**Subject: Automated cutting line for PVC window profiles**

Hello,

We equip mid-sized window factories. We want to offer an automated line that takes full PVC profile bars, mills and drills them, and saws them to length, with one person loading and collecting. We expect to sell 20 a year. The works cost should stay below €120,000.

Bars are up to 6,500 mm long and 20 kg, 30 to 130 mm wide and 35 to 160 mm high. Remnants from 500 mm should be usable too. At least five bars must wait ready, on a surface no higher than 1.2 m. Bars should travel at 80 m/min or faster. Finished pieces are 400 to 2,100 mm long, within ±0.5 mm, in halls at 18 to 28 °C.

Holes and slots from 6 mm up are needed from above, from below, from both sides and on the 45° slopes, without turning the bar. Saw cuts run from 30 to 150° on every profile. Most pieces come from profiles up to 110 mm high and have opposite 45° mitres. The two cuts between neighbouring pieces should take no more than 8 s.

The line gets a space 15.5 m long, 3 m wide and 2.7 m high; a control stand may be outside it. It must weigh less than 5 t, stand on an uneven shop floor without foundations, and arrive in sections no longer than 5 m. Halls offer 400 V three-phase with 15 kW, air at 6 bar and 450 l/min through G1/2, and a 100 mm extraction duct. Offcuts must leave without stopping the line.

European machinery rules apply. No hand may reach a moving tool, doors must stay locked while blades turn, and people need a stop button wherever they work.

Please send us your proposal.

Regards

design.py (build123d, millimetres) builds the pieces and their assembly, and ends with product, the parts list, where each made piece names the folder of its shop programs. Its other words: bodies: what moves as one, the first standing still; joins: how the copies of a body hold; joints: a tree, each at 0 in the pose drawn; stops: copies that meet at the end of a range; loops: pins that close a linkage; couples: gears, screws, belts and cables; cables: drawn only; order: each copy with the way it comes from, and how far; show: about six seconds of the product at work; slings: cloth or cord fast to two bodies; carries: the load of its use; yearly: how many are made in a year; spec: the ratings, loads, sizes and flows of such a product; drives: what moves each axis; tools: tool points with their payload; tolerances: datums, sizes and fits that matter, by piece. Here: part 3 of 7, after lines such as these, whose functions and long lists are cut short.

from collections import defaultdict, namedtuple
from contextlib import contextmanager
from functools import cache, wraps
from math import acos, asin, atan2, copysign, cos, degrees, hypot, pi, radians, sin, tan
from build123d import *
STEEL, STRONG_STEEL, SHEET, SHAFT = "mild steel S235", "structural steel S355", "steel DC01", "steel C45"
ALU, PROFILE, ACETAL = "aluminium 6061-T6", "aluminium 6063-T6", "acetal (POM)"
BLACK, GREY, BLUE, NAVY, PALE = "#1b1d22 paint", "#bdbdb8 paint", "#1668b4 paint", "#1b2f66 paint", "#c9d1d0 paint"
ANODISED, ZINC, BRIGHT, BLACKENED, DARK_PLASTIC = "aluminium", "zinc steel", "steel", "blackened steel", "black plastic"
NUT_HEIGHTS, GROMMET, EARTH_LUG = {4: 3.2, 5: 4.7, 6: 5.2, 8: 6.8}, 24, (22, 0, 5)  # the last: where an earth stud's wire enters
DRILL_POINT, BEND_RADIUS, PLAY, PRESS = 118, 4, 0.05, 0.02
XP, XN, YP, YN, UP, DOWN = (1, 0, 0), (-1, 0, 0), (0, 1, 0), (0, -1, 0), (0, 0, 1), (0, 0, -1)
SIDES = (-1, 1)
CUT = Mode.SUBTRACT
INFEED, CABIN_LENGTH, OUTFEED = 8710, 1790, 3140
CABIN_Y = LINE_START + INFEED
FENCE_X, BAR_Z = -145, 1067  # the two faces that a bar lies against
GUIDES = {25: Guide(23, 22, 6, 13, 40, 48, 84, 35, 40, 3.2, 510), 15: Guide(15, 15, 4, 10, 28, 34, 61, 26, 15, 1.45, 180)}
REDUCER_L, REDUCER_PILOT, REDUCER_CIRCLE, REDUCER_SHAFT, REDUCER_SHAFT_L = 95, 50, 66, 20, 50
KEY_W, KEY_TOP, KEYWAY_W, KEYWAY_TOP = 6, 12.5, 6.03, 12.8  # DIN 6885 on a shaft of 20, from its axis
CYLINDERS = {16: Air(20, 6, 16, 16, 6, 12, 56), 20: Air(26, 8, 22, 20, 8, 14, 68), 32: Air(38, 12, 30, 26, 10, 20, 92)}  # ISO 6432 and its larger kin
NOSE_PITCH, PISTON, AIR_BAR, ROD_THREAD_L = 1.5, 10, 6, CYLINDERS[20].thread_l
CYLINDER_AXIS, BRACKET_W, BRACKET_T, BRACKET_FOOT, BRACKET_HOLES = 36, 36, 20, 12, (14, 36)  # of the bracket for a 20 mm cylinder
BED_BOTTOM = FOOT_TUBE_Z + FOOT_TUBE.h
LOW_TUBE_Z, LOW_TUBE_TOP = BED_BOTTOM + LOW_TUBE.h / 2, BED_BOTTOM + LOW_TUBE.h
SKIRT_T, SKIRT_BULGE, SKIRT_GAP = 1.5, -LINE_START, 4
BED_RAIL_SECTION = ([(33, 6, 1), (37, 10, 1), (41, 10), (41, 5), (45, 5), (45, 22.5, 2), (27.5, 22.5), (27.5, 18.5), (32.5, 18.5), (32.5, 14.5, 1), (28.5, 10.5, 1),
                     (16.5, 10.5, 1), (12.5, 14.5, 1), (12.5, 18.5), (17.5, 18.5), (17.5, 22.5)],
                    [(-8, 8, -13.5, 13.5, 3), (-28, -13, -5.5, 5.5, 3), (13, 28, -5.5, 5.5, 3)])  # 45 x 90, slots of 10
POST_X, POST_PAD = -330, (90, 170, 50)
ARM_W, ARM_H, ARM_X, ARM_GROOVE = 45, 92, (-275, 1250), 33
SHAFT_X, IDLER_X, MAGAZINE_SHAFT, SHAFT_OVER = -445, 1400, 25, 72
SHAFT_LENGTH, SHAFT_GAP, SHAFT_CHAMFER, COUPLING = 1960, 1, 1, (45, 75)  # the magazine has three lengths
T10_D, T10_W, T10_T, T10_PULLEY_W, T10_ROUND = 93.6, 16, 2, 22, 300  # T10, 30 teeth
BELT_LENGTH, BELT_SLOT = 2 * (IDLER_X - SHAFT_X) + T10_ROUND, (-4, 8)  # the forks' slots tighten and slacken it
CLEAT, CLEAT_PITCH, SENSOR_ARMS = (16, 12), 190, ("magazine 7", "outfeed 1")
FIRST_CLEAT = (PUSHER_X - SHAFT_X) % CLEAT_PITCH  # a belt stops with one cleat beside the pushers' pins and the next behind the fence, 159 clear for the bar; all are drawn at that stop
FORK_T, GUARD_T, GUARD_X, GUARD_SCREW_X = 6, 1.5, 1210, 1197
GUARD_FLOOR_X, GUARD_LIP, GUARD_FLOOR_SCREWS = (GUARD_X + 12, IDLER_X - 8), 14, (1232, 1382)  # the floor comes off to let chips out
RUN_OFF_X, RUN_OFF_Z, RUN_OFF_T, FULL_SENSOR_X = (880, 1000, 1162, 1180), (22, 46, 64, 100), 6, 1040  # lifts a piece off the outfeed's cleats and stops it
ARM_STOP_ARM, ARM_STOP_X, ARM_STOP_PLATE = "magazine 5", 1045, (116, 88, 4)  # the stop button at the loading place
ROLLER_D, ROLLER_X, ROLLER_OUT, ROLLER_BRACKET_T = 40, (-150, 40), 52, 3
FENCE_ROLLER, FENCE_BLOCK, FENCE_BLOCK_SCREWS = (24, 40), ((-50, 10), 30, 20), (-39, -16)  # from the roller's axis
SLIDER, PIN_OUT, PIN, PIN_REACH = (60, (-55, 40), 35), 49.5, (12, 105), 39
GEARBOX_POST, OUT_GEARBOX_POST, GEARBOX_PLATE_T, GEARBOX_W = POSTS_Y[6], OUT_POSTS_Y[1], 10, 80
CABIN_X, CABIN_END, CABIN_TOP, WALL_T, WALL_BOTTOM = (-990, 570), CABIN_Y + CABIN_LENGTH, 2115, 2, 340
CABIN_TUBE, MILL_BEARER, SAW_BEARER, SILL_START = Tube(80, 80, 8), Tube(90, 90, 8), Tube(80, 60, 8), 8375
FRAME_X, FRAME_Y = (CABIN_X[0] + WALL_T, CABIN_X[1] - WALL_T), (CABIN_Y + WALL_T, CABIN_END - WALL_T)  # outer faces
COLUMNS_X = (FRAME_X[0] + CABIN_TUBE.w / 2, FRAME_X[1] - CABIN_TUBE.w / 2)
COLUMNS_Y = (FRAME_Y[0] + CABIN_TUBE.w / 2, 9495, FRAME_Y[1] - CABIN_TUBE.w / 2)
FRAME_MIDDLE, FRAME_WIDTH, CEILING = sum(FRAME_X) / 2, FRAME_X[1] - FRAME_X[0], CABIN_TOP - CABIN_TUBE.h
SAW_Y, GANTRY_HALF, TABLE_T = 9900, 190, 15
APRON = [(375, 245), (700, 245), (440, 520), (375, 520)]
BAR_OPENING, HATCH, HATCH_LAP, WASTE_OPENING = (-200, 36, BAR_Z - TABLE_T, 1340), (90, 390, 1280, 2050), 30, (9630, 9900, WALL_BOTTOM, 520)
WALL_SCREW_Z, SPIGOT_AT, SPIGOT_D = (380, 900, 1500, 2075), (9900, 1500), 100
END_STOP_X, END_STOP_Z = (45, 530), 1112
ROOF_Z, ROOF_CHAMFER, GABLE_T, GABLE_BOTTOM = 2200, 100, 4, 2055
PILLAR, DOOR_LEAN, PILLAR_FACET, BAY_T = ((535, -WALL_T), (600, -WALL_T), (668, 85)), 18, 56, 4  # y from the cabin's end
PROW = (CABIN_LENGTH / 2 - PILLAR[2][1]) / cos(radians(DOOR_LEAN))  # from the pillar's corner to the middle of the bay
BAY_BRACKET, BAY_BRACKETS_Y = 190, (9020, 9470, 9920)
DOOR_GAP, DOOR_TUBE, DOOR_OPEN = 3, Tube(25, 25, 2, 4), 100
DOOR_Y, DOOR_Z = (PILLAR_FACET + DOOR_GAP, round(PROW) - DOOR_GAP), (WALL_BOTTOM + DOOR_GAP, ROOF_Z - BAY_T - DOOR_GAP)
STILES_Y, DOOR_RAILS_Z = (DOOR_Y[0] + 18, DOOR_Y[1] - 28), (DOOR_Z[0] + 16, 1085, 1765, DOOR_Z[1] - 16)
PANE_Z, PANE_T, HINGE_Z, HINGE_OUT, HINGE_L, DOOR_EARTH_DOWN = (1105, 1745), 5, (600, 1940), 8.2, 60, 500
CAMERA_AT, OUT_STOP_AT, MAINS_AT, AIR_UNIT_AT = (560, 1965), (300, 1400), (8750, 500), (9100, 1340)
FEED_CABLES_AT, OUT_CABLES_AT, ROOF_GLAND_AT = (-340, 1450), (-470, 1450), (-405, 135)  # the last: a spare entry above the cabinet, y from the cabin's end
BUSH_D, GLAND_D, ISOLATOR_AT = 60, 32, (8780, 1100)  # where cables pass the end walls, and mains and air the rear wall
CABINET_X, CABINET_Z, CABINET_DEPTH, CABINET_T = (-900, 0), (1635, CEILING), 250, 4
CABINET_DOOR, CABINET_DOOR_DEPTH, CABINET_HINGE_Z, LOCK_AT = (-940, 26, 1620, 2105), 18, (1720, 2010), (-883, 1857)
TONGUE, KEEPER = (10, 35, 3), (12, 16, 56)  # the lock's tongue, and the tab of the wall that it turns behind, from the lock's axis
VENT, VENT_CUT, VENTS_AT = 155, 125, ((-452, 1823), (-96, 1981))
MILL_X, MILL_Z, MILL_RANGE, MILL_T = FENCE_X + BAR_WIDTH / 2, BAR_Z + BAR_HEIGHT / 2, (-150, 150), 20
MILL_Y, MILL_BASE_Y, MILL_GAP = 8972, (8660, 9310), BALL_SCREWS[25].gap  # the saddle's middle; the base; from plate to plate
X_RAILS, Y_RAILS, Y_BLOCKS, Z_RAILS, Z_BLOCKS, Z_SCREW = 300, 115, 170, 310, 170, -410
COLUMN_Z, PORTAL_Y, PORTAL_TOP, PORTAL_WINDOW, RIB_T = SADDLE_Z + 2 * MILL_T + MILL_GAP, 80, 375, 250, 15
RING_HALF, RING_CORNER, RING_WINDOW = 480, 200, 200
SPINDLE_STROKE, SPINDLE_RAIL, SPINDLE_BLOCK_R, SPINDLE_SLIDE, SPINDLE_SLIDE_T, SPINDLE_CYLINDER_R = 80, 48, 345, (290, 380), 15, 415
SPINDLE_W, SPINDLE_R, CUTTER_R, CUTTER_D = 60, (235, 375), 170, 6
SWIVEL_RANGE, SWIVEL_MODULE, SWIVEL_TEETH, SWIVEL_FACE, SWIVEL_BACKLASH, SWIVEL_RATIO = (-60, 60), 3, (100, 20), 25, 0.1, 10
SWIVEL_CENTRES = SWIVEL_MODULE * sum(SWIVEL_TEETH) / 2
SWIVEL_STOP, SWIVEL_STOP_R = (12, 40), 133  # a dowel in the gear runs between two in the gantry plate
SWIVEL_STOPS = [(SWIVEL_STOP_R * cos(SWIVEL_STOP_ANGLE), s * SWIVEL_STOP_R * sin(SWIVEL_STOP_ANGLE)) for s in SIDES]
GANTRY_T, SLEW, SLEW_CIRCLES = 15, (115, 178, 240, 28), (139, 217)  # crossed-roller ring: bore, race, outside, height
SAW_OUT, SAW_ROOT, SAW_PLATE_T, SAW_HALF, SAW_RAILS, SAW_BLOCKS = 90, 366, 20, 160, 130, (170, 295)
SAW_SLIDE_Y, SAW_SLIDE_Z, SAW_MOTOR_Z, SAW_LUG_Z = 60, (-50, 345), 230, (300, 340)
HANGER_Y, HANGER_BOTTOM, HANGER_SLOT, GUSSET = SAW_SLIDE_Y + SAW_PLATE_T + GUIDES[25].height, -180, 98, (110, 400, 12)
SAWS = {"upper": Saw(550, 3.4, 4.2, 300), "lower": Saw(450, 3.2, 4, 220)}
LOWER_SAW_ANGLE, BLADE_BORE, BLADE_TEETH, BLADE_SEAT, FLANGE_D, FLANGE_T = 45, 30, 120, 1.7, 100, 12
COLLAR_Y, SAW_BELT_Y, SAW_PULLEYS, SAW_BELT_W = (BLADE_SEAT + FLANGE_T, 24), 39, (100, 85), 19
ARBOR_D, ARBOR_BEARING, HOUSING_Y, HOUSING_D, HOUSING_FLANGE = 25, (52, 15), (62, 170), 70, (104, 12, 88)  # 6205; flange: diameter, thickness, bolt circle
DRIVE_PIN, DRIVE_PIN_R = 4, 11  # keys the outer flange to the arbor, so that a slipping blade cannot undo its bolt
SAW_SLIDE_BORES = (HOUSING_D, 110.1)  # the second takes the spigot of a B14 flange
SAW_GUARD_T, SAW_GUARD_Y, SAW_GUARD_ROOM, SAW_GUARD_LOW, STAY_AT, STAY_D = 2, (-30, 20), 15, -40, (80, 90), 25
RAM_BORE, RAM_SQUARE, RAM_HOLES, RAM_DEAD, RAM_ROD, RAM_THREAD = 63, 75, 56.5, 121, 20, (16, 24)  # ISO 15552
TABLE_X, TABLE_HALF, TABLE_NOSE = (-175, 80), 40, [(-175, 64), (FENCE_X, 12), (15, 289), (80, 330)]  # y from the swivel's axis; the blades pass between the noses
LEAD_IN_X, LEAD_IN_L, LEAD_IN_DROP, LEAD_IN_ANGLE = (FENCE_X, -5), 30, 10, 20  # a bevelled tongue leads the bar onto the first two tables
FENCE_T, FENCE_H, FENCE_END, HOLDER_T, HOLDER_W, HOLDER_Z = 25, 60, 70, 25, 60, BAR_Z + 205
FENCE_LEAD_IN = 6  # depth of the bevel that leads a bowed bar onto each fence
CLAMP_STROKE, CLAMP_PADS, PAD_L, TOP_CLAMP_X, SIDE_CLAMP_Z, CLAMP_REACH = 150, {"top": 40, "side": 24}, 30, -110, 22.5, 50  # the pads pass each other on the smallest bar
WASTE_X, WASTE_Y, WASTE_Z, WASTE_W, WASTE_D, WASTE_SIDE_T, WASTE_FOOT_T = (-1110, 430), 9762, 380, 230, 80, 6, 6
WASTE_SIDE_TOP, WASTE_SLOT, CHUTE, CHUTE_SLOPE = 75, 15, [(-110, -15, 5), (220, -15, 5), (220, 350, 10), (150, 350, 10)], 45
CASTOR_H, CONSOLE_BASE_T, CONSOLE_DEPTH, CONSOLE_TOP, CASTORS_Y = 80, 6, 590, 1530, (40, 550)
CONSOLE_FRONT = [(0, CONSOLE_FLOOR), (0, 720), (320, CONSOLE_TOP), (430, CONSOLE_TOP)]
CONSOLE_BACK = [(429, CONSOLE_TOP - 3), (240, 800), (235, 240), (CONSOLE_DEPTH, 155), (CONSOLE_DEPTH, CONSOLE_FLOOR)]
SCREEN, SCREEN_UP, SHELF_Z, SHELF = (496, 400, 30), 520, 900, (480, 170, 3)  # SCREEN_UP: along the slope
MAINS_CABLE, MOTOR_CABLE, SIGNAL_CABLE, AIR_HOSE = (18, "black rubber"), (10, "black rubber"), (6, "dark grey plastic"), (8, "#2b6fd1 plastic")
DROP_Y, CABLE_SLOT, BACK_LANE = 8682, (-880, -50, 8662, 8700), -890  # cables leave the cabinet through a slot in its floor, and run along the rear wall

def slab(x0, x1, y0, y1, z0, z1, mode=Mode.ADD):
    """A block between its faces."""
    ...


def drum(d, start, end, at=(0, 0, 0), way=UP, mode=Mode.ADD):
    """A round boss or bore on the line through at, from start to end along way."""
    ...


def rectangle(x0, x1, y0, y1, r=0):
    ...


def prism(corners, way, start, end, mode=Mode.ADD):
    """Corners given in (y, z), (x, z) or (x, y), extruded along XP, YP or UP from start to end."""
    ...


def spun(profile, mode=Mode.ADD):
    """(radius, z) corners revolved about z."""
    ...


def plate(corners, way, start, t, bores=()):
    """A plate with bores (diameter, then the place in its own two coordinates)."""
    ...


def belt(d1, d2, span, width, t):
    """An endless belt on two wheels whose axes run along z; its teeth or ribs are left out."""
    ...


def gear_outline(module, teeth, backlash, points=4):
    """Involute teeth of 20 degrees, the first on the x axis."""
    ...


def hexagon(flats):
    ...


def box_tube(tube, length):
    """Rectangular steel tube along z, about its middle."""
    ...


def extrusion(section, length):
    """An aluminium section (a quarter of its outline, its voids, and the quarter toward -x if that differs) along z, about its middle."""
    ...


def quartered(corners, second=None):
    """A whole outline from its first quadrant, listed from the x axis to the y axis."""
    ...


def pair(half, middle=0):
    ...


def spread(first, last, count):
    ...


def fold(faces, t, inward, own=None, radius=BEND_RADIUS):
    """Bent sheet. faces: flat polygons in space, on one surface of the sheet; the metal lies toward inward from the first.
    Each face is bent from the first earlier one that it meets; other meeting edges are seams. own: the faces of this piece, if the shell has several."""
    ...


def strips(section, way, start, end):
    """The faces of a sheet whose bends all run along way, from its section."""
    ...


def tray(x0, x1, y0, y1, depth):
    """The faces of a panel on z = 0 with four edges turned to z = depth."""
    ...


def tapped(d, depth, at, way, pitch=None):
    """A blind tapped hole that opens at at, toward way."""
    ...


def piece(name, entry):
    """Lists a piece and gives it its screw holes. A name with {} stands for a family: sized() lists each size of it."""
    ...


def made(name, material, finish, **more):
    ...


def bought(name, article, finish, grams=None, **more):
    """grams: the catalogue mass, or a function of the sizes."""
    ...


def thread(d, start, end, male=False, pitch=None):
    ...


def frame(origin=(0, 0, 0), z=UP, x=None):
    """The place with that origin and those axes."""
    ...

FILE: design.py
@made("Idler fork", STEEL, ZINC)
def make_idler_fork():
    x, r = GUARD_SCREW_X - IDLER_X, 3.5
    back = x - 13
    with BuildPart() as p:
        plate([(back, -ARM_H / 2 + 2, 3), (25, -ARM_H / 2 + 2, 25), (25, ARM_H / 2 - 2, 25), (back, ARM_H / 2 - 2, 3)], YP, -FORK_T / 2, FORK_T)
        for z in pair(ARM_GROOVE):
            prism(rectangle(x + BELT_SLOT[0] - r, x + BELT_SLOT[1] + r, *pair(r, z), r), YP, *pair(FORK_T / 2), CUT)
    return p.part


def cleat_place(s):
    """s along the belt's pitch line, from the top of the drive pulley; y points out of the belt."""
    span, (half, s) = IDLER_X - SHAFT_X, divmod(s, BELT_LENGTH / 2)
    return Pos(span * half, 0) * Rot(0, 0, 180 * half) * Pos(min(s, span), 0) * Rot(0, 0, -360 * max(s - span, 0) / T10_ROUND)


@bought("Cleated belt", f"polyurethane belt T10, {T10_W} x {BELT_LENGTH}, with welded cleats and a pin joint", "#ddd8c6 plastic", 330, material="TPU")
def make_cleated_belt():
    r = T10_D / 2 + T10_T
    with BuildPart() as p:
        belt(T10_D, T10_D, IDLER_X - SHAFT_X, T10_W, T10_T)
        with Locations(*[cleat_place(s) * Pos(0, r + CLEAT[1] / 2 - 0.5) for s in range(FIRST_CLEAT, BELT_LENGTH, CLEAT_PITCH)]):
            Box(CLEAT[0], CLEAT[1] + 1, T10_W)
    return p.part


@made("{0} cheek", SHEET, BLUE)
def make_guard_cheek(which, r):
    back, tab = GUARD_X - IDLER_X, GUARD_SCREW_X - 12 - IDLER_X
    with BuildPart() as p:
        plate([(back, -r, 4), (r, -r, r), (r, r, r), (back, r, 4), (back, ARM_H / 2, 3), (tab, ARM_H / 2, 5), (tab, -ARM_H / 2, 5), (back, -ARM_H / 2, 3)], YP, -GUARD_T / 2, GUARD_T)
    return p.part


@made("{0} band", SHEET, BLUE)
def make_guard_band(which, r):
    back, inner = GUARD_X + 4 - IDLER_X, r - GUARD_T
    with BuildPart() as p:
        prism([(-10, -r), (r, -r, r), (r, r, r), (back, r), (back, inner), (inner, inner, inner), (inner, -inner, inner), (-10, -inner)], YP, *pair(ARM_W / 2 + FORK_T))
    return p.part


@made("Guard floor", SHEET, BLUE)
def make_guard_floor():
    """z = 0 is the guard's lower edge; the lip is bolted to the near cheek."""
    half = ARM_W / 2 + FORK_T + GUARD_T
    with BuildPart() as p:
        fold(strips([(-half, GUARD_LIP), (-half, -GUARD_T), (half, -GUARD_T)], XP, *GUARD_FLOOR_X), GUARD_T, YN, radius=GUARD_T)
    return p.part


@made("Outfeed ramp", "stainless steel 304", BRIGHT)
def make_outfeed_ramp():
    (toe, crest, stop, end), (low, start, level, top) = RUN_OFF_X, RUN_OFF_Z
    with BuildPart() as p:
        plate([(toe, low, 3), (end, low, 3), (end, top, 6), (stop, top, 6), (stop, level, 2), (crest, level, 40), (toe, start, 3)], YP, -RUN_OFF_T, RUN_OFF_T)
    return p.part


@made("Stop plate", STEEL, BLACK)
def make_stop_plate():
    length, height, t = ARM_STOP_PLATE
    with BuildPart() as p:
        plate(rectangle(*pair(length / 2), *pair(height / 2), 6), UP, 0, t)
    return p.part


@made("Roller bracket", STEEL, ZINC)
def make_roller_bracket():
    (x0, x1), reach = ROLLER_X, ROLLER_OUT - ARM_W / 2 + 14
    with BuildPart() as p:
        fold(strips([(x0, reach), (x0, 0), (x1, 0), (x1, reach)], UP, -15, 15), ROLLER_BRACKET_T, XP)
    return p.part


ROLLER = "conveyor roller 40 x 170 with a lead-in cone, on ball bearings"


@bought("Support roller", ROLLER, BRIGHT, 260)
def make_support_roller():
    r, length = ROLLER_D / 2, ROLLER_X[1] - ROLLER_X[0]
    with BuildPart() as p:
        spun([(6 + PLAY, 10), (r, 10, 1), (r, length - 30), (r - 6, length - 10), (6 + PLAY, length - 10)])
    return p.part


@bought("Roller axle", ROLLER, BRIGHT, 170)
def make_roller_axle():
    length, t = ROLLER_X[1] - ROLLER_X[0], ROLLER_BRACKET_T
    with BuildPart() as p:
        spun([(0, t), (8, t), (8, 10 - PLAY), (6, 10 - PLAY), (6, length - 10 + PLAY), (8, length - 10 + PLAY), (8, length - t), (0, length - t)])
    return p.part


@made("Fence block", ALU, ANODISED)
def make_fence_block():
    with BuildPart() as p:
        slab(*FENCE_BLOCK[0], *pair(FENCE_BLOCK[1] / 2), -FENCE_BLOCK[2], 0)
        drum(6, -FENCE_BLOCK[2], 0, mode=CUT)  # tapped
    return p.part


@made("Fence roller", ACETAL, "#77797b plastic")
def make_fence_roller():
    r, h = FENCE_ROLLER[0] / 2, FENCE_ROLLER[1] - 0.3
    with BuildPart() as p:
        spun([(4.1, 0), (r - 1, 0), (r, 1), (r, h - 1), (r - 1, h), (4.1, h)])
    return p.part


@bought("Shoulder screw", "shoulder screw ISO 7379, 8 x 40, M6", BLACKENED, 22, threads=[thread(6, (0, 0, 0), (0, 0, -11), True)])
def make_shoulder_screw():
    h = FENCE_ROLLER[1]
    with BuildPart() as p:
        spun([(0, -11), (3, -11), (3, 0), (4, 0), (4, h), (6.5, h), (6.5, h + 5.5), (0, h + 5.5)])
        prism(hexagon(4), UP, h + 2, h + 5.5, CUT)
    return p.part


@made("Pusher slider", ALU, ANODISED)
def make_pusher_slider():
    """z = 0 is the arm's side. It guides the pin, whose cylinder screws in from below; the pushing rod screws in from +x."""
    width, (low, top), t = SLIDER
    z = GUIDES[15].height
    with BuildPart() as p:
        slab(*pair(width / 2), low, top, z, z + t)
        tapped(CYLINDERS[16].nose, CYLINDERS[16].nose_l + 3, (0, low, PIN_OUT), YN, NOSE_PITCH)
        drum(PIN[0] + 0.2, low, top, (0, 0, PIN_OUT), YP, CUT)
        tapped(8, ROD_THREAD_L + 2, (width / 2, 0, CYLINDER_AXIS), XP)
    return p.part


@made("Pusher pin", SHAFT, BRIGHT)
def make_pusher_pin():
    c = CYLINDERS[16]
    with BuildPart() as p:
        drum(PIN[0], 0, PIN[1])
        tapped(c.thread, c.thread_l + 1, (0, 0, 0), DOWN)
    return p.part

@made("Belt shaft {0}", SHAFT, BRIGHT)
def make_belt_shaft(length):
    r, c = MAGAZINE_SHAFT / 2, SHAFT_CHAMFER
    with BuildPart() as p:
        spun([(0, 0), (r - c, 0), (r, c), (r, length - c), (r - c, length), (0, length)])
    return p.part


@made("Gearbox plate", STEEL, BLACK)
def make_gearbox_plate():
    with BuildPart() as p:
        plate(rectangle(-55, POST_X - SHAFT_X + 35, -55, 55, 8), YP, -GEARBOX_PLATE_T, GEARBOX_PLATE_T, [(MAGAZINE_SHAFT + 15, 0, 0)])
    return p.part


GEARMOTOR = "worm gear motor 400 V {0}, ratio 50, hollow shaft 25 with clamp ring"


@bought("Gearmotor {0}", GEARMOTOR, "#2a2d33 paint", 8600)
def make_gearmotor(power):
    """Its hollow shaft runs along z; the motor stands along y."""
    with BuildPart() as p:
        plate(rectangle(-75, 38, -50, 62, 10), UP, 0, GEARBOX_W - 10)
        drum(70, 62, 85, (-40, 0, 35), YP)
        drum(122, 85, 280, (-40, 0, 35), YP)
        slab(-128, -95, 130, 210, 0, 70)  # terminal box
        spun([(0, 0), (19 + PLAY, 0), (19 + PLAY, 20), (30, 20), (30, 50), (19 + PLAY, 50), (19 + PLAY, 70), (0, 70)], CUT)
    return p.part


@bought("Gearmotor hub {0}", GEARMOTOR, BRIGHT, 900)
def make_gearmotor_hub(power):
    with BuildPart() as p:
        spun([(MAGAZINE_SHAFT / 2, 1), (19, 1), (19, 20 + PLAY), (29.9, 20 + PLAY), (29.9, 50 - PLAY), (19, 50 - PLAY), (19, 74), (28, 74), (28, 90), (MAGAZINE_SHAFT / 2, 90)])
    return p.part


# ================================================================ cabin
@made("Cabin {0}", STEEL, BLACK)
def make_cabin_tube(which, length):
    with BuildPart() as p:
        box_tube(CABIN_TUBE, length)
    return p.part


@made("Mill bearer", STEEL, BLACK)
def make_mill_bearer():
    with BuildPart() as p:
        box_tube(MILL_BEARER, FRAME_WIDTH)
    return p.part


@made("Saw bearer {0}", STEEL, BLACK)
def make_saw_bearer(which):
    with BuildPart() as p:
        box_tube(SAW_BEARER, FRAME_WIDTH)
    return p.part


@made("Bay bracket", STEEL, BLACK)
def make_bay_bracket():
    """Carries the bay's floor, which is stepped on when a blade is changed."""
    low, top = BED_BOTTOM + CABIN_TUBE.radius, WALL_BOTTOM - BAY_T
    with BuildPart() as p:
        plate([(0, low), (30, low, 5), (BAY_BRACKET, top - 15, 5), (BAY_BRACKET, top), (0, top)], YP, -5, 10)
    return p.part


@made("Apron", STEEL, BLACK)
def make_apron():
    with BuildPart() as p:
        plate([(*corner, 5) for corner in APRON], YP, -5, 5)
    return p.part


def inset(rect, by, r=0):
    return rectangle(rect[0] + by, rect[1] - by, rect[2] + by, rect[3] - by, r)


@made("Infeed wall", SHEET, BLACK)
def make_infeed_wall():
    with BuildPart() as p:
        plate(rectangle(*FRAME_X, WALL_BOTTOM, CABIN_TOP), YP, 0, WALL_T, [(BUSH_D, *FEED_CABLES_AT)])  # for the feed's cables
        for window in (inset(BAR_OPENING, 0, 8), inset(HATCH, HATCH_LAP, 10), inset((*CABINET_X, *CABINET_Z), CABINET_T, 5)):
            prism(window, YP, 0, WALL_T, CUT)
        slab(CABINET_X[0], LOCK_AT[0] + KEEPER[0], 0, WALL_T, *(LOCK_AT[1] + z for z in KEEPER[1:]))
    return p.part


@made("Outfeed wall", SHEET, BLACK)
def make_outfeed_wall():
    with BuildPart() as p:
        plate(rectangle(*FRAME_X, WALL_BOTTOM, CABIN_TOP), YP, -WALL_T, WALL_T, [(BUSH_D, *OUT_CABLES_AT), (12, *OUT_STOP_AT)])
        prism(inset(BAR_OPENING, 0, 8), YP, -WALL_T, 0, CUT)
    return p.part


@made("Rear wall", SHEET, BLACK)
def make_rear_wall():
    with BuildPart() as p:
        plate(rectangle(CABIN_Y, CABIN_END, WALL_BOTTOM, CABIN_TOP), XP, 0, WALL_T, [(SPIGOT_D - 2, *SPIGOT_AT), (GLAND_D + 0.4, *MAINS_AT), (GROMMET, AIR_UNIT_AT[0], AIR_UNIT_AT[1] - 160), (12, *AIR_UNIT_AT)])
        prism(rectangle(*WASTE_OPENING), XP, 0, WALL_T, CUT)
    return p.part


@bought("Extraction spigot", "flanged duct spigot 100", ZINC, 230)
def make_extraction_spigot():
    r = SPIGOT_D / 2
    with BuildPart() as p:
        spun([(r - 1, 0), (r + 22, 0), (r + 22, 2), (r, 2), (r, 60), (r - 1, 60)])
    return p.part


@bought("Cable bush", "flanged cable grommet 60", DARK_PLASTIC, 25, material="PA6")
def make_cable_bush():
    bore, r = BUSH_D / 2 - 3, BUSH_D / 2 - 0.2
    with BuildPart() as p:
        spun([(bore, -5), (r, -5), (r, 0), (r + 14, 0), (r + 14, 3), (bore + 2, 3), (bore, 1)])
    return p.part


@bought("Mains gland", "cable gland M32 x 1.5, for cable of 18", DARK_PLASTIC, 35, material="PA6", threads=[thread(GLAND_D, (0, 0, 0), (0, 0, -12), True, NOSE_PITCH)])
def make_mains_gland():
    with BuildPart() as p:
        plate(hexagon(40), UP, 0, 6)
        spun([(0, -12), (GLAND_D / 2, -12), (GLAND_D / 2, 6), (19, 6), (19, 24), (14, 32), (0, 32)])
        drum(MAINS_CABLE[0], -12, 32, mode=CUT)
    return p.part


@bought("Gland nut", "flat nut M32 x 1.5", DARK_PLASTIC, 6, material="PA6", threads=[thread(GLAND_D, (0, 0, 0), (0, 0, -7), pitch=NOSE_PITCH)])
def make_gland_nut():
    with BuildPart() as p:
        plate(hexagon(41), UP, -7, 7, [(GLAND_D, 0, 0)])
    return p.part


@made("Hatch", SHEET, BLACK)
def make_hatch():
    with BuildPart() as p:
        plate(inset(HATCH, 0, 5), YP, -WALL_T, WALL_T)
    return p.part


@made("End stop", PROFILE, ANODISED)
def make_end_stop():
    """The bars on the magazine are laid against it."""
    with BuildPart() as p:
        extrusion(BED_RAIL_SECTION, END_STOP_X[1] - END_STOP_X[0])
    return p.part


ROOF_LINE = [(0, CABIN_TOP + WALL_T), (ROOF_CHAMFER, ROOF_Z), (CABIN_LENGTH - ROOF_CHAMFER, ROOF_Z), (CABIN_LENGTH, CABIN_TOP + WALL_T)]


@made("Roof", SHEET, "#8d9094 paint")
def make_roof():
    with BuildPart() as p:
        fold(strips(ROOF_LINE, XP, CABIN_X[0], FRAME_X[1]), WALL_T, DOWN, radius=20)
        prism(rectangle(FENCE_X - SWIVEL_CENTRES - 130, FENCE_X + 70, *pair(70, SAW_Y - CABIN_Y), 60), UP, CABIN_TOP, ROOF_Z, CUT)  # for the saw's cylinder and the swivel's motor
        drum(GLAND_D + 0.4, ROOF_Z - WALL_T, ROOF_Z, (*ROOF_GLAND_AT, 0), mode=CUT)
    return p.part


@made("Rear gable", STEEL, "#8d9094 paint")
def make_rear_gable():
    with BuildPart() as p:
        plate([(0, GABLE_BOTTOM), ROOF_LINE[0], (*ROOF_LINE[1], 20), (*ROOF_LINE[2], 20), ROOF_LINE[3], (CABIN_LENGTH, GABLE_BOTTOM)], XP, -GABLE_T, GABLE_T)
    return p.part


@made("Front gable", STEEL, "#8d9094 paint")
def make_front_gable():
    with BuildPart() as p:
        plate(rectangle(WALL_T, CABIN_LENGTH - WALL_T, GABLE_BOTTOM, ROOF_Z), XP, 0, GABLE_T)
    return p.part


def bay_point(along, out=0):
    """A place on the doors' line, from the pillar's corner."""
    s, c = sin(radians(DOOR_LEAN)), cos(radians(DOOR_LEAN))
    return (PILLAR[2][0] + along * s + out * c, PILLAR[2][1] + along * c - out * s)


@made("Pillar", SHEET, GREY)
def make_pillar():
    with BuildPart() as p:
        fold(strips([*PILLAR, bay_point(PILLAR_FACET)], UP, *pair((ROOF_Z - BAY_T - WALL_BOTTOM) / 2)), WALL_T, YP, radius=16)
        drum(8, -WALL_T, 0, (CAMERA_AT[0] + 22, 0, CAMERA_AT[1] - (ROOF_Z - BAY_T + WALL_BOTTOM) / 2), YP, CUT)  # for the camera's cable
    return p.part


@made("Bay plate", STEEL, GREY)
def make_bay_plate():
    """Floor and canopy."""
    half = [(FRAME_X[1] + GABLE_T, -WALL_T), (*PILLAR[1], 18), (*PILLAR[2], 18)]
    with BuildPart() as p:
        plate([*half, (*bay_point(PROW), 20), *((c[0], CABIN_LENGTH - c[1], *c[2:]) for c in reversed(half))], UP, -BAY_T, BAY_T)
    return p.part


@made("Door sheet", SHEET, GREY)
def make_door_sheet():
    with BuildPart() as p:
        plate(rectangle(*DOOR_Y, *DOOR_Z, 2), XP, *(-WALL_T / 2, WALL_T))
        prism(rectangle(STILES_Y[0] + 20, STILES_Y[1] - 20, PANE_Z[0] + 20, PANE_Z[1] - 20, 15), XP, *pair(WALL_T / 2), CUT)
    return p.part


@made("Door {0}", STEEL, GREY)
def make_door_tube(which, length):
    with BuildPart() as p:
        box_tube(DOOR_TUBE, length)
    return p.part


@made("Pane", "acrylic", "#39424f plastic")
def make_pane():
    with BuildPart() as p:
        plate(rectangle(DOOR_Y[0] + 4, DOOR_Y[1] - 12, *PANE_Z, 6), XP, -PANE_T / 2, PANE_T)
    return p.part


HINGE = "weld-on hinge 16 x 60 with a stop at 100 degrees"


def hinge_half(side, low, high):
    drum(16, low, high)
    slab(-HINGE_OUT, 3 - HINGE_OUT, side * 2, side * 22, low, high)
    prism([(-HINGE_OUT, side * 2), (-HINGE_OUT, side * 9), (0, side * 7), (0, side * 2)], UP, low, high)


@bought("Hinge pin leaf", HINGE, GREY, 70, material="mild steel S235")
def make_hinge_pin_leaf():
    with BuildPart() as p:
        for s in SIDES:
            hinge_half(-1, *sorted((s * (HINGE_L / 4 + PLAY), s * HINGE_L / 2)))
        drum(8, *pair(HINGE_L / 2))
        with Locations(Rot(0, 0, -DOOR_OPEN)):  # stop
            slab(3 - HINGE_OUT, 0, 12, 18, *pair(HINGE_L / 2))
            for s in SIDES:
                slab(3 - HINGE_OUT, 0, 0, 12, s * (HINGE_L / 4 + PLAY), s * HINGE_L / 2)
    return p.part


@bought("Hinge eye leaf", HINGE, GREY, 50, material="mild steel S235")
def make_hinge_eye_leaf():
    with BuildPart() as p:
        hinge_half(1, *pair(HINGE_L / 4))
        drum(8 + 2 * PLAY, *pair(HINGE_L / 4), mode=CUT)
    return p.part


@bought("Door handle", "bow handle 120", DARK_PLASTIC, 60, material="PA6")
def make_door_handle():
    with BuildPart() as p:
        plate([(-70, 0), (-50, 0), (-50, 30, 8), (50, 30, 8), (50, 0), (70, 0), (70, 44, 18), (-70, 44, 18)], YP, -9, 18)
    return p.part


@bought("Guard lock", "guard lock with holding magnet, 24 V 0.5 A, 2 NC", "#b3261e plastic", 520, material="PA6")
def make_guard_lock():
    with BuildPart() as p:
        prism(rectangle(-40, 0, -60, 60, 3), UP, -40, 0)
    return p.part


@bought("Camera", "camera 24 V 3 W on a foot", DARK_PLASTIC, 310)
def make_camera():
    with BuildPart() as p:
        slab(-16, 30, -34, 34, 0, 6)
        drum(22, 6, 45)
        drum(44, -20, 108, (0, 0, 60), XP)
    return p.part


# ================================================================ control cabinet
@made("Cabinet {0}", SHEET, PALE)
def make_cabinet_plate(which, length, width):
    """A plate of the welded box; cables leave through its floor."""
    with BuildPart() as p:
        plate(rectangle(*pair(length / 2), *pair(width / 2)), UP, 0, CABINET_T)
        if which == "floor":
            x, y = sum(CABINET_X) / 2, FRAME_Y[0] + CABINET_DEPTH / 2
            prism(rectangle(CABLE_SLOT[0] - x, CABLE_SLOT[1] - x, CABLE_SLOT[2] - y, CABLE_SLOT[3] - y, 10), UP, 0, CABINET_T, CUT)
    return p.part


@bought("Cable entry", "cable entry frame with foam grommet and cord grips, 830 x 30", DARK_PLASTIC, 420, material="PA6")
def make_cable_entry():
    """It lines the slot in the cabinet's floor; the foam is left out."""
    half_l, half_w = (CABLE_SLOT[1] - CABLE_SLOT[0]) / 2, (CABLE_SLOT[3] - CABLE_SLOT[2]) / 2
    rim = lambda by, r: rectangle(*pair(half_l + by), *pair(half_w + by), r)
    with BuildPart() as p:
        prism(rim(12, 4), UP, 0, 6)
        prism(rim(-0.5, 10), UP, 0.2 - CABINET_T, 0)
        prism(rim(-3, 7), UP, -CABINET_T, 6, CUT)
    return p.part


@made("Cabinet door", SHEET, PALE)
def make_cabinet_door():
    """z = 0 is its outer face; x and y are the line's x and z."""
    with BuildPart() as p:
        fold(tray(*CABINET_DOOR, -CABINET_DOOR_DEPTH), SKIRT_T, DOWN)
        for x, z in VENTS_AT:
            prism(rectangle(*pair(VENT_CUT / 2, x), *pair(VENT_CUT / 2, z), 3), UP, -SKIRT_T, 0, CUT)
        drum(20, -SKIRT_T, 0, (*LOCK_AT, 0), mode=CUT)
    return p.part


@made("Hinge pad", STEEL, BLACK)
def make_hinge_pad():
    with BuildPart() as p:
        slab(-CABINET_DOOR_DEPTH, 0, -27, -2, *pair(HINGE_L / 2))
    return p.part


VENTS = {"fan": ("filter fan 155 x 155, 24 V 12 W, 120 m3/h", 560), "outlet": ("outlet filter 155 x 155", 150)}


@piece("Cabinet {0}", lambda full, which: {"bought": VENTS[which][0], "finish": PALE, "grams": VENTS[which][1], "material": "ABS"})
def make_vent(which):
    with BuildPart() as p:
        plate(rectangle(*pair(VENT / 2), *pair(VENT / 2), 6), UP, 0, 8)
        prism(rectangle(*pair(VENT_CUT / 2 - 1), *pair(VENT_CUT / 2 - 1), 4), UP, -15 if which == "outlet" else -45, 0)
        for y in spread(-52, 52, 9):
            slab(-58, 58, y - 3.5, y + 3.5, 3, 8, CUT)  # louvres
    return p.part


LOCK, TONGUE_Z = "quarter-turn cabinet lock M20 with detent and tongue", -CABINET_DOOR_DEPTH - WALL_T - 0.3


@bought("Cabinet lock", LOCK, ZINC, 45, threads=[thread(20, (0, 0, -1), (0, 0, -16), True, NOSE_PITCH)])
def make_cabinet_lock():
    low, r = TONGUE_Z - TONGUE[2], TONGUE[0] / 2 + PLAY
    with BuildPart() as p:
        spun([(r, low), (10, low), (10, 0), (14, 0), (13, 5), (r, 5), (r, PLAY), (7, PLAY), (7, -4 - PLAY), (r, -4 - PLAY)])
        slab(-r, 10, -r, 10, low, TONGUE_Z + 0.2, CUT)  # the tongue's quarter turn
    return p.part


@bought("Lock spindle", LOCK, ZINC, 15)
def make_lock_spindle():
    with BuildPart() as p:
        drum(TONGUE[0], TONGUE_Z, 5)
        drum(14 - 2 * PLAY, -4, 0)
        slab(-5, 5, -1, 1, 2, 5, CUT)
    return p.part


@bought("Lock tongue", LOCK, ZINC, 9)
def make_lock_tongue():
    r, length, t = TONGUE[0] / 2, *TONGUE[1:]
    with BuildPart() as p:
        plate([(-r, -r, r), (r, -r, r), (r, length, 3), (-r, length, 3)], UP, TONGUE_Z - t, t)
    return p.part


@bought("Lock nut", "flat nut M20 x 1.5", ZINC, 12, threads=[thread(20, (0, 0, 0), (0, 0, -5), pitch=NOSE_PITCH)])
def make_lock_nut():
    with BuildPart() as p:
        plate(hexagon(27), UP, -5, 5, [(20, 0, 0)])
    return p.part


GEAR = {"Servo drive": ("servo drive 400 V 1 kW with brake resistor, safe stop 1", 50, 160, 170, 1300), "Inverter": ("inverter 400 V 5.5 kW with brake, safe torque off", 105, 160, 170, 2600),
        "Mains filter": ("mains filter 400 V 32 A", 60, 160, 110, 1400), "Breakers": ("breakers and motor starters 400 V 32 A, with earth terminals", 110, 100, 80, 900),
        "Contactor": ("contactor 400 V 12 A, coil 24 V", 45, 100, 90, 380), "Power supply": ("power supply 400 V to 24 V 20 A", 80, 100, 125, 1300),
        "Safety relay": ("safety relay 24 V, two channels, with instant and delayed contacts", 25, 100, 110, 210), "Bus coupler": ("fieldbus coupler 24 V, 64 inputs, 32 outputs", 130, 100, 75, 600),
        "Valve island": ("valve island, 12 x 5/2 with pilot-operated check valves, coils 24 V 1 W", 180, 90, 55, 1100), "Air unit": ("filter, regulator and dump valve G1/2, 24 V 2 W", 130, 200, 70, 1500),
        "Main switch": ("lockable isolator 400 V 32 A in a box", 120, 160, 120, 900),
        "Limit switch": ("inductive limit switch 24 V 0.2 W, NC", 20, 30, 28, 50), "Cleat sensor": ("light sensor 24 V 1 W", 44, 20, 16, 30),
        "Junction box": ("junction box with terminals, IP54", 200, 150, 80, 900), "Ring box": ("junction box with nine spindle relays 400 V 4 A", 70, 70, 100, 450)}  # article, width, height, depth, grams


@piece("{0}", lambda full, name: {"bought": GEAR[name][0], "finish": "#9a9da0 plastic", "grams": GEAR[name][4]})
def make_gear(name):
    """A bought box on two lugs."""
    _, w, h, depth, _ = GEAR[name]
    with BuildPart() as p:
        slab(*pair(min(w, 40) / 2), *pair(h / 2 + 12), 0, 3)
        prism(rectangle(*pair(w / 2), *pair(h / 2), 3), UP, 0, depth - 8)
        prism(rectangle(*pair(w / 2 - 5), 8 - h / 2, h / 6, 2), UP, 0, depth)  # terminals
    return p.part


# ================================================================ milling unit
@made("Mill base", STEEL, GREY)
def make_mill_base():
    with BuildPart() as p:
        plate(rectangle(*pair(X_RAILS + 70), *(y - MILL_Y for y in MILL_BASE_Y), 10), UP, -MILL_T, MILL_T)
        for s in SIDES:
            prism(rectangle(s * 90, s * 250, -180, 180, 30), UP, -MILL_T, 0, CUT)  # chips fall through
    return p.part


@made("Saddle", STEEL, GREY)
def make_saddle():
    with BuildPart() as p:
        plate(rectangle(*pair(Y_BLOCKS + 200), *pair(Y_RAILS + 35), 10), UP, 0, MILL_T)
    return p.part


@made("Column foot", STEEL, GREY)
def make_column_foot():
    with BuildPart() as p:
        plate(rectangle(*pair(Z_RAILS + 20), *pair(Y_RAILS + 35), 10), UP, -MILL_T, MILL_T)
    return p.part


@made("Portal", STEEL, GREY)
def make_portal():
    """The bar passes through its upper window."""
    half, low, wing = Z_RAILS + 30, COLUMN_Z - MILL_Z, Z_SCREW - 65
    with BuildPart() as p:
        plate([(10 - half, low), (half - 10, low), (half, low + 60, 10), (half, PORTAL_TOP, 10), (wing, PORTAL_TOP, 10), (wing, -250, 20), (-half, -400, 20), (-half, low + 60, 10)], YP, -MILL_T, MILL_T)
        for window in (rectangle(*pair(PORTAL_WINDOW), *pair(PORTAL_WINDOW), 30), rectangle(*pair(PORTAL_WINDOW - 20), low + 90, -PORTAL_WINDOW - 90, 30)):
            prism(window, YP, -MILL_T, 0, CUT)
    return p.part


@made("Portal rib", STEEL, GREY)
def make_portal_rib():
    back = PORTAL_Y - MILL_T
    with BuildPart() as p:
        plate([(-Y_RAILS - 25, 0), (back, 0), (back, 900), (back - 20, 900, 5), (-Y_RAILS - 25, 30, 5)], XP, -RIB_T / 2, RIB_T)
    return p.part


@made("Ring plate", ALU, ANODISED)
def make_ring_plate():
    with BuildPart() as p:
        plate(quartered([(RING_HALF, RING_HALF - RING_CORNER, 20), (RING_HALF - RING_CORNER, RING_HALF, 20)]), UP, -MILL_T, MILL_T)
        prism(rectangle(*pair(RING_WINDOW), *pair(RING_WINDOW), 25), UP, -MILL_T, 0, CUT)
    return p.part


@made("Spindle slide", ALU, ANODISED)
def make_spindle_slide():
    z = GUIDES[15].height
    with BuildPart() as p:
        slab(*SPINDLE_SLIDE, -SPINDLE_W / 2, SPINDLE_RAIL + 19, z, z + SPINDLE_SLIDE_T)
        tapped(8, ROD_THREAD_L + 2, (SPINDLE_SLIDE[1], 0, CYLINDER_AXIS), XP)
    return p.part


SPINDLE = "air-cooled spindle motor 400 V 0.55 kW, 18000 rpm, with clamp collet ER16"


@bought("Spindle housing", SPINDLE, ANODISED, 1900)
def make_spindle_housing():
    """Along x, which is the ring's radius."""
    half, (front, back) = SPINDLE_W / 2, SPINDLE_R
    with BuildPart() as p:
        prism(rectangle(-half, half, -half, half, 4), XP, front, back)
        drum(46, front - 10, front, way=XP)
        drum(18, back, back + 10, (0, 0, 12), XP)  # plug
        drum(20 + 2 * PLAY, front - 10, front + 20, way=XP, mode=CUT)
        drum(30, front + 20 - PLAY, back - 30 + PLAY, way=XP, mode=CUT)
    return p.part


@bought("Spindle shaft", SPINDLE, BRIGHT, 600)
def make_spindle_shaft():
    front, back = SPINDLE_R
    with BuildPart() as p:
        drum(29, front + 20, back - 30, way=XP)
        drum(20, front - 20, front + 20, way=XP)
        prism(hexagon(25), XP, front - 35, front - 17)  # collet nut
        drum(CUTTER_D, front - 35, front - 5, way=XP, mode=CUT)
    return p.part


@bought("Cutter", "carbide cutter 6 x 60, single flute", BRIGHT)
def make_cutter():
    with BuildPart() as p:
        drum(CUTTER_D, CUTTER_R, SPINDLE_R[0] - 5, way=XP)
        drum(5, CUTTER_R, CUTTER_R + 22, (0, 1.5, 1.5), XP, CUT)  # flute
    return p.part


# ================================================================ saws
@made("Gantry plate", STEEL, GREY)
def make_gantry_plate():
    with BuildPart() as p:
        plate(rectangle(-SWIVEL_CENTRES - 60, 150, *pair(GANTRY_HALF + 35), 10), UP, -GANTRY_T, GANTRY_T, [(SLEW[0] + 15, 0, 0), (REDUCER_PILOT + 0.5, -SWIVEL_CENTRES, 0), *((SWIVEL_STOP[0], *at) for at in SWIVEL_STOPS)])
    return p.part


SLEW_RING = "sealed crossed-roller bearing 115 x 240 x 28"


@bought("Slew outer ring", SLEW_RING, BRIGHT, 4200)
def make_slew_outer_ring():
    _, race, outside, h = SLEW
    with BuildPart() as p:
        spun([(race / 2 + PLAY, 0), (outside / 2, 0), (outside / 2, 1 - h), (race / 2 + PLAY, 1 - h), (race / 2 + PLAY, -h / 2 - 6), (race / 2 + 6 + PLAY, -h / 2), (race / 2 + PLAY, 6 - h / 2)])
    return p.part


@bought("Slew inner ring", SLEW_RING, BRIGHT, 2600)
def make_slew_inner_ring():
    bore, race, _, h = SLEW
    with BuildPart() as p:
        spun([(bore / 2, -1), (race / 2, -1), (race / 2, 6 - h / 2), (race / 2 + 6, -h / 2), (race / 2, -h / 2 - 6), (race / 2, -h), (bore / 2, -h)])
    return p.part


@made("Swivel gear", SHAFT, BLACKENED)
def make_swivel_gear():
    with BuildPart() as p:
        plate(gear_outline(SWIVEL_MODULE, SWIVEL_TEETH[0], SWIVEL_BACKLASH, 4), UP, -SWIVEL_FACE, SWIVEL_FACE, [(RAM_SQUARE - 25, 0, 0), (SWIVEL_STOP[0], SWIVEL_STOP_R, 0)])
    return p.part


@made("Swivel pinion", SHAFT, BLACKENED)
def make_swivel_pinion():
    with BuildPart() as p:
        prism(gear_outline(SWIVEL_MODULE, SWIVEL_TEETH[1], SWIVEL_BACKLASH, 6), UP, 0, SWIVEL_FACE - 1)
        drum(44, -20, 0)
        drum(REDUCER_SHAFT + PLAY, -20, SWIVEL_FACE, mode=CUT)  # slides onto the reducer's shaft and key; a set screw locks it
        slab(0, KEYWAY_TOP, *pair(KEYWAY_W / 2), -20, SWIVEL_FACE, CUT)
    return p.part


@made("Saw root {0}", STEEL, GREY)
def make_saw_root(which):
    """The plate that a saw's hanger is welded to; the upper one swivels."""
    back = HANGER_Y + SAW_PLATE_T + GUSSET[0]
    with BuildPart() as p:
        plate([(-SAW_HALF - 15, -85, 20), (-10, -85, 30), (SAW_HALF, SAW_SLIDE_Y + 40, 30), (SAW_HALF, back, 10), (-SAW_HALF - 15, back, 10)], UP, SAW_ROOT, SAW_PLATE_T, [(RAM_SQUARE - 25, -SAW_OUT, 0)])
    return p.part


@made("Hanger", STEEL, GREY)
def make_hanger():
    """A fork: motor and arbor run between its legs."""
    top = SAW_MOTOR_Z + HANGER_SLOT
    with BuildPart() as p:
        plate([(SAW_HALF, SAW_ROOT), (-SAW_HALF, SAW_ROOT), (-SAW_HALF, HANGER_BOTTOM, 8), (-HANGER_SLOT, HANGER_BOTTOM, 8), (-HANGER_SLOT, top, HANGER_SLOT),
               (HANGER_SLOT, top, HANGER_SLOT), (HANGER_SLOT, HANGER_BOTTOM, 8), (SAW_HALF, HANGER_BOTTOM, 8)], YP, HANGER_Y, SAW_PLATE_T)
    return p.part


@made("Hanger gusset", STEEL, GREY)
def make_hanger_gusset():
    y, (depth, height, t) = HANGER_Y + SAW_PLATE_T, GUSSET
    with BuildPart() as p:
        plate([(y, SAW_ROOT), (y, SAW_ROOT - height), (y + 15, SAW_ROOT - height, 4), (y + depth - 5, SAW_ROOT - 20, 4), (y + depth - 5, SAW_ROOT)], XP, -t / 2, t)
    return p.part


@made("Saw slide", ALU, ANODISED)
def make_saw_slide():
    with BuildPart() as p:
        plate(rectangle(*pair(SAW_HALF), *SAW_SLIDE_Z, 10), YP, SAW_SLIDE_Y, SAW_PLATE_T, [(d, 0, z) for d, z in zip(SAW_SLIDE_BORES, (0, SAW_MOTOR_Z))])
    return p.part


@made("Saw lug", STEEL, BLACKENED)
def make_saw_lug():
    with BuildPart() as p:
        slab(*pair(15, -SAW_OUT), -22, SAW_SLIDE_Y, *SAW_LUG_Z)
        drum(RAM_THREAD[0], *SAW_LUG_Z, (-SAW_OUT, 0, 0), mode=CUT)  # tapped
    return p.part


RAM = "pneumatic cylinder 63 x {0}, ISO 15552, cushioned, with flow controls, reed switches and load-holding valve"


@bought("Saw cylinder {0}", RAM, ANODISED, lambda stroke: 1300 + 5 * stroke)
def make_saw_cylinder(stroke):
    """z = 0 is its front face; the rod points to -z."""
    half, top, front = RAM_SQUARE / 2, RAM_DEAD + stroke, (RAM_DEAD - 2 * PISTON) / 2
    with BuildPart() as p:
        prism(rectangle(-half, half, -half, half, 8), UP, 0, top)
        drum(45, -15, 0)
        drum(24, top, top + 27)  # valve
        drum(RAM_ROD + 2 * PLAY, -15, front, mode=CUT)
        drum(RAM_BORE, front, top - front, mode=CUT)
    return p.part


@bought("Saw rod {0}x{1}", RAM, BRIGHT, lambda stroke, reach: 400 + 2.5 * stroke)
def make_saw_rod(stroke, reach):
    top = (RAM_DEAD + 2 * PISTON) / 2 + stroke
    with BuildPart() as p:
        drum(RAM_BORE - 2 * PLAY, top - 2 * PISTON, top)
        drum(RAM_ROD, RAM_THREAD[1] - reach, top)
        drum(RAM_THREAD[0], -reach, 0)
    return p.part


SAW_MOTOR = "induction motor 400 V 2.2 kW, 2880 rpm, size 90, flange B14"


@bought("Saw motor", SAW_MOTOR, "#2a2d33 paint", 12500)
def make_saw_motor():
    with BuildPart() as p:
        spun([(12 + PLAY, 3), (55, 3), (55, 0), (80, 0), (80, -20), (87, -24), (87, -280, 14), (0, -280), (0, -200 - PLAY), (41, -200 - PLAY), (41, PLAY - 50), (12 + PLAY, PLAY - 50)])
        slab(-45, 45, 80, 125, -190, -100)  # terminal box
    return p.part


@bought("Saw rotor", SAW_MOTOR, BRIGHT, 4500)
def make_saw_rotor():
    with BuildPart() as p:
        drum(80, -200, -50)
        drum(24, -50, 55)
    return p.part


@bought("Ribbed pulley {0}", "ribbed pulley 8 PJ {0} with taper clamp bush, bore {1}", BLACKENED, lambda d, bore: 0.11 * d * d)
def make_ribbed_pulley(d, bore):
    half, hub = SAW_BELT_Y - COLLAR_Y[1], HOUSING_Y[0] - SAW_BELT_Y if bore == ARBOR_D else 17
    with BuildPart() as p:
        spun([(bore / 2, -half), (d / 2 + 2, -half), (d / 2 + 2, 4 - half), (d / 2, 4 - half), (d / 2, half - 4), (d / 2 + 2, half - 4), (d / 2 + 2, half), (16, half), (16, hub), (bore / 2, hub)])
    return p.part


@bought("Saw belt", "elastic ribbed belt 8 PJ 730, for fixed centres", "black rubber", 55, material="rubber")
def make_saw_belt():
    with BuildPart() as p:
        belt(*SAW_PULLEYS, SAW_MOTOR_Z, SAW_BELT_W, 2)
    return p.part


@made("Arbor housing", STEEL, BLACKENED)
def make_arbor_housing():
    """z is the saw's y. Its seats are K7, for two bearings 6205."""
    (near, far), (flange, t, _), seat, width = HOUSING_Y, HOUSING_FLANGE, ARBOR_BEARING[0] - PRESS / 2, ARBOR_BEARING[1]
    r, face = HOUSING_D / 2 - 0.02, SAW_SLIDE_Y + SAW_PLATE_T
    with BuildPart() as p:
        spun([(seat / 2 + 0.5, near), (r - 1, near), (r, near + 1), (r, face), (flange / 2, face), (flange / 2, face + t), (r, face + t), (r, far - 1), (r - 1, far), (seat / 2 + 0.5, far),
              (seat / 2, far - 0.5), (seat / 2, far - width), (23, far - width), (23, near + width), (seat / 2, near + width), (seat / 2, near + 0.5)])
    return p.part


@bought("Bearing outer ring", "BEARING 6205", BRIGHT)
def make_bearing_outer_ring():
    with BuildPart() as p:
        spun(rectangle(16.85, ARBOR_BEARING[0] / 2, 0, ARBOR_BEARING[1]))
    return p.part


@bought("Bearing inner ring", "BEARING 6205", BRIGHT)
def make_bearing_inner_ring():
    with BuildPart() as p:
        spun(rectangle(ARBOR_D / 2, 16.8, 0, ARBOR_BEARING[1]))
    return p.part


@made("Arbor", SHAFT, BRIGHT)
def make_arbor():
    nose, (collar, shoulder), end, seat, r = -BLADE_SEAT - 4, COLLAR_Y, HOUSING_Y[1] - 1, BLADE_BORE / 2 - 0.02, (ARBOR_D + PRESS / 2) / 2
    floor = nose + 2 * DRIVE_PIN + 2
    with BuildPart() as p:
        spun([(0, nose), (seat - 1, nose), (seat, nose + 1), (seat, collar), (20, collar), (20, shoulder), (r, shoulder), (r, end - 1), (r - 1, end), (0, end)])
        drum(DRIVE_PIN, nose, floor, (DRIVE_PIN_R, 0, 0), mode=CUT)  # reamed
        with Locations((DRIVE_PIN_R, 0, floor)):  # the drill's point
            Cone(DRIVE_PIN / 2, 0, DRIVE_PIN / 2 / tan(radians(DRILL_POINT / 2)), align=(Align.CENTER, Align.CENTER, Align.MIN), mode=CUT)
    return p.part


@made("Arbor sleeve", STEEL, BRIGHT)
def make_arbor_sleeve():
    with BuildPart() as p:
        spun(rectangle(ARBOR_D / 2 + 0.25, 16, HOUSING_Y[0] + ARBOR_BEARING[1], HOUSING_Y[1] - ARBOR_BEARING[1]))
    return p.part


@made("Arbor cap", STEEL, BLACKENED)
def make_arbor_cap():
    with BuildPart() as p:
        spun([(0, 0), (16, 0), (16, 5), (15, 6), (0, 6)])
    return p.part

@made("Blade flange {0}", SHAFT, BLACKENED)
def make_blade_flange(which):
    """It is relieved, and grips the blade at its rim; z points away from the blade."""
    r, bore = FLANGE_D / 2, BLADE_BORE / 2
    middle = [(bore, FLANGE_T), (bore, 1)] if which == "inner" else [(0, FLANGE_T), (0, 5), (bore, 5), (bore, 1)]
    with BuildPart() as p:
        spun([(r - 12, 1), (r - 12, 0), (r, 0), (r, FLANGE_T - 2), (r - 2, FLANGE_T), *middle])
        if which == "outer":
            drum(DRIVE_PIN + 0.2, 0, FLANGE_T, (DRIVE_PIN_R, 0, 0), mode=CUT)
    return p.part


@bought("Blade {0}", "carbide-tipped saw blade {0} x 30, 120 teeth", BRIGHT)
def make_blade(d, body):
    tooth = ((d / 2 - 9, 0), (d / 2, 0.12), (d / 2 - 2.5, 0.7))  # the carbide tips are drawn as thin as the body
    with BuildPart() as p:
        plate([(r * cos(a), r * sin(a)) for k in range(BLADE_TEETH) for r, f in tooth for a in [2 * pi * (k + f) / BLADE_TEETH]], UP, -body, body, [(BLADE_BORE, 0, 0)])
    return p.part


@made("Saw cheek {0}", SHEET, "#d9a514 paint")
def make_saw_cheek(d):
    r, notch, low = d / 2 + SAW_GUARD_ROOM, FLANGE_D / 2 + 6, SAW_GUARD_LOW
    with BuildPart() as p:
        plate([(r, low), (r, r, r), (-r, r, r), (-r, low), (-notch, low, 4), (-notch, notch, notch), (notch, notch, notch), (notch, low, 4)], YP, 0, SAW_GUARD_T)
        if d == SAWS["lower"].blade:  # its hood opens upward, and the chips fall out here
            prism(rectangle(-70, 70, r - 60, r - 15, 10), YP, 0, SAW_GUARD_T, CUT)
    return p.part


@made("Saw hood {0}", SHEET, "#d9a514 paint")
def make_saw_hood(d):
    r, low = d / 2 + SAW_GUARD_ROOM, SAW_GUARD_LOW
    inner = r - SAW_GUARD_T
    with BuildPart() as p:
        prism([(r, low), (r, r, r), (-r, r, r), (-r, low), (-inner, low), (-inner, inner, inner), (inner, inner, inner), (inner, low)], YP, SAW_GUARD_Y[0] + SAW_GUARD_T, SAW_GUARD_Y[1] - SAW_GUARD_T)
    return p.part


@made("Hood stay", STEEL, "#d9a514 paint")
def make_hood_stay():
    with BuildPart() as p:
        drum(STAY_D, 0, SAW_SLIDE_Y - SAW_GUARD_Y[1])
    return p.part


# ================================================================ tables, clamps, waste conveyor
def table_reach(k):
    """From a station to the swivel's axis."""
    return abs(SAW_Y - COLUMNS_Y[k])


@made("Table {0}", STEEL, ZINC)
def make_table(k):
    """y from the station's tube; the first lies at the cabin's entrance."""
    s, (x0, x1) = -1 if k == 3 else 1, TABLE_X
    nose = [(x, s * (table_reach(k - 1) - y), 3) for x, y in TABLE_NOSE] if k > 1 else [(x0, 2 * TABLE_HALF, 5), (x1, 2 * TABLE_HALF, 5)]
    (left, right), edge = LEAD_IN_X, -TABLE_HALF - LEAD_IN_L
    tongue = [(right, -TABLE_HALF), (right, edge), (left, edge), (left, -TABLE_HALF)] if k < 3 else []
    with BuildPart() as p:
        plate([(x1, -s * TABLE_HALF, 3), *tongue, (x0, -s * TABLE_HALF, 3), *nose], UP, -TABLE_T, TABLE_T)
        if tongue:
            prism([(edge, -LEAD_IN_DROP), (edge + LEAD_IN_DROP / tan(radians(LEAD_IN_ANGLE)), 0), (edge, 0)], XP, left, right, CUT)
    return p.part


@made("Fence {0}", STEEL, ZINC)
def make_fence(length, s):
    """The bar comes along s times y, and lies against the side s in x."""
    half, top = HOLDER_W / 2, HOLDER_Z - BAR_Z
    face, edge = s * FENCE_T / 2, -half if s > 0 else length
    with BuildPart() as p:
        plate([(-half, 0), (length, 0), (length, FENCE_H, 8), (half, FENCE_H, 15), (half, top), (-half, top)], XP, -FENCE_T / 2, FENCE_T)
        prism([(face - s * FENCE_LEAD_IN, edge), (face, edge), (face, edge + s * FENCE_LEAD_IN / tan(radians(LEAD_IN_ANGLE)))], UP, 0, top, CUT)
    return p.part


@made("Top holder", ALU, ANODISED)
def make_top_holder():
    with BuildPart() as p:
        slab(FENCE_X - FENCE_T - TOP_CLAMP_X, 25, *pair(HOLDER_W / 2), 0, HOLDER_T)
        drum(CYLINDERS[32].nose, 0, HOLDER_T, mode=CUT)  # tapped
    return p.part


@made("Side holder", ALU, ANODISED)
def make_side_holder():
    with BuildPart() as p:
        slab(-HOLDER_T, 0, *pair(TABLE_HALF - 2), 0, 2 * SIDE_CLAMP_Z)
        drum(CYLINDERS[32].nose, -HOLDER_T, 0, (0, 0, SIDE_CLAMP_Z), XP, CUT)  # tapped
    return p.part


@made("Clamp pad {0}", ACETAL, DARK_PLASTIC)
def make_clamp_pad(which):
    r, h, c = CLAMP_PADS[which] / 2, PAD_L, CYLINDERS[32]
    with BuildPart() as p:
        spun([(0, 0), (r, 0), (r, h - 2), (r - 2, h), (0, h)])
        tapped(c.thread, c.thread_l + 1, (0, 0, 0), DOWN)
    return p.part


@made("Waste side {0}", STEEL, BLACK)
def make_waste_side(which):
    with BuildPart() as p:
        plate(rectangle(WASTE_X[0] - 55, COLUMNS_X[1] + 30, LOW_TUBE_TOP + WASTE_FOOT_T - WASTE_Z, WASTE_SIDE_TOP, 10), YP, -WASTE_SIDE_T / 2, WASTE_SIDE_T)
        prism(rectangle(*pair(WASTE_SLOT + 5, WASTE_X[1]), -5, 5, 5), YP, *pair(WASTE_SIDE_T / 2), CUT)  # the idle drum tightens the belt
    return p.part


@made("Waste chute", SHEET, BLACK)
def make_waste_chute():
    """Leads offcuts past the lower saw's hood to the belt."""
    with BuildPart() as p:
        plate(CHUTE, UP, 0, 3)
    return p.part


@made("Waste bed", SHEET, BLACK)
def make_waste_bed():
    """The belt slides on it."""
    with BuildPart() as p:
        plate(rectangle(WASTE_X[0] + 60, WASTE_X[1] - 60, *pair(WASTE_W / 2)), UP, WASTE_D / 2 - 3.5, 3)
    return p.part


@made("Waste foot", STEEL, BLACK)
def make_waste_foot():
    with BuildPart() as p:
        plate(rectangle(-25, 25, -WASTE_W / 2 - 36, WASTE_W / 2 + WASTE_SIDE_T, 3), UP, 0, WASTE_FOOT_T)
    return p.part


DRUMS = {"driving": ("drum motor 80 x 220, 400 V 0.12 kW, 0.3 m/s", 4200), "idle": ("conveyor drum 80 x 220 on ball bearings", 1500)}


@piece("Drum {0}", lambda full, which: {"bought": DRUMS[which][0], "finish": BRIGHT, "grams": DRUMS[which][1]})
def make_drum(which):
    with BuildPart() as p:
        spun(rectangle(10 + PLAY, WASTE_D / 2, *pair(WASTE_W / 2 - 5)))
    return p.part


@piece("Drum axle {0}", lambda full, which: {"bought": DRUMS[which][0], "finish": BRIGHT, "grams": 600})
def make_drum_axle(which):
    half, seat = WASTE_W / 2, WASTE_W / 2 - 5 + PLAY
    with BuildPart() as p:
        spun([(0, -half), (14, -half), (14, -seat), (10, -seat), (10, seat), (14, seat), (14, half), (0, half)])
    return p.part


@bought("Waste belt", "rubber conveyor belt 210 x 3330 with a laced joint", "black rubber", 1700, material="rubber")
def make_waste_belt():
    with BuildPart() as p:
        belt(WASTE_D, WASTE_D, WASTE_X[1] - WASTE_X[0], WASTE_W - 20, 2)
    return p.part


# ================================================================ console and boards
def console_slope(up):
    """The place on the console's sloping front, up from its knee; z points out of it."""
    knee, brow = (Vector(0, *corner) for corner in CONSOLE_FRONT[1:3])
    along = (brow - knee).normalized()
    return frame(knee + along * up, Vector(XP).cross(along), XP)


def service_place():
    """The middle of the back's upright face; z points out of it."""
    waist, heel = (Vector(0, *corner) for corner in CONSOLE_BACK[1:3])
    return frame((waist + heel) / 2, Vector(XP).cross(heel - waist).normalized(), XP)


SHELF_Y = CONSOLE_FRONT[2][0] * (SHELF_Z - CONSOLE_FRONT[1][1]) / (CONSOLE_TOP - CONSOLE_FRONT[1][1])
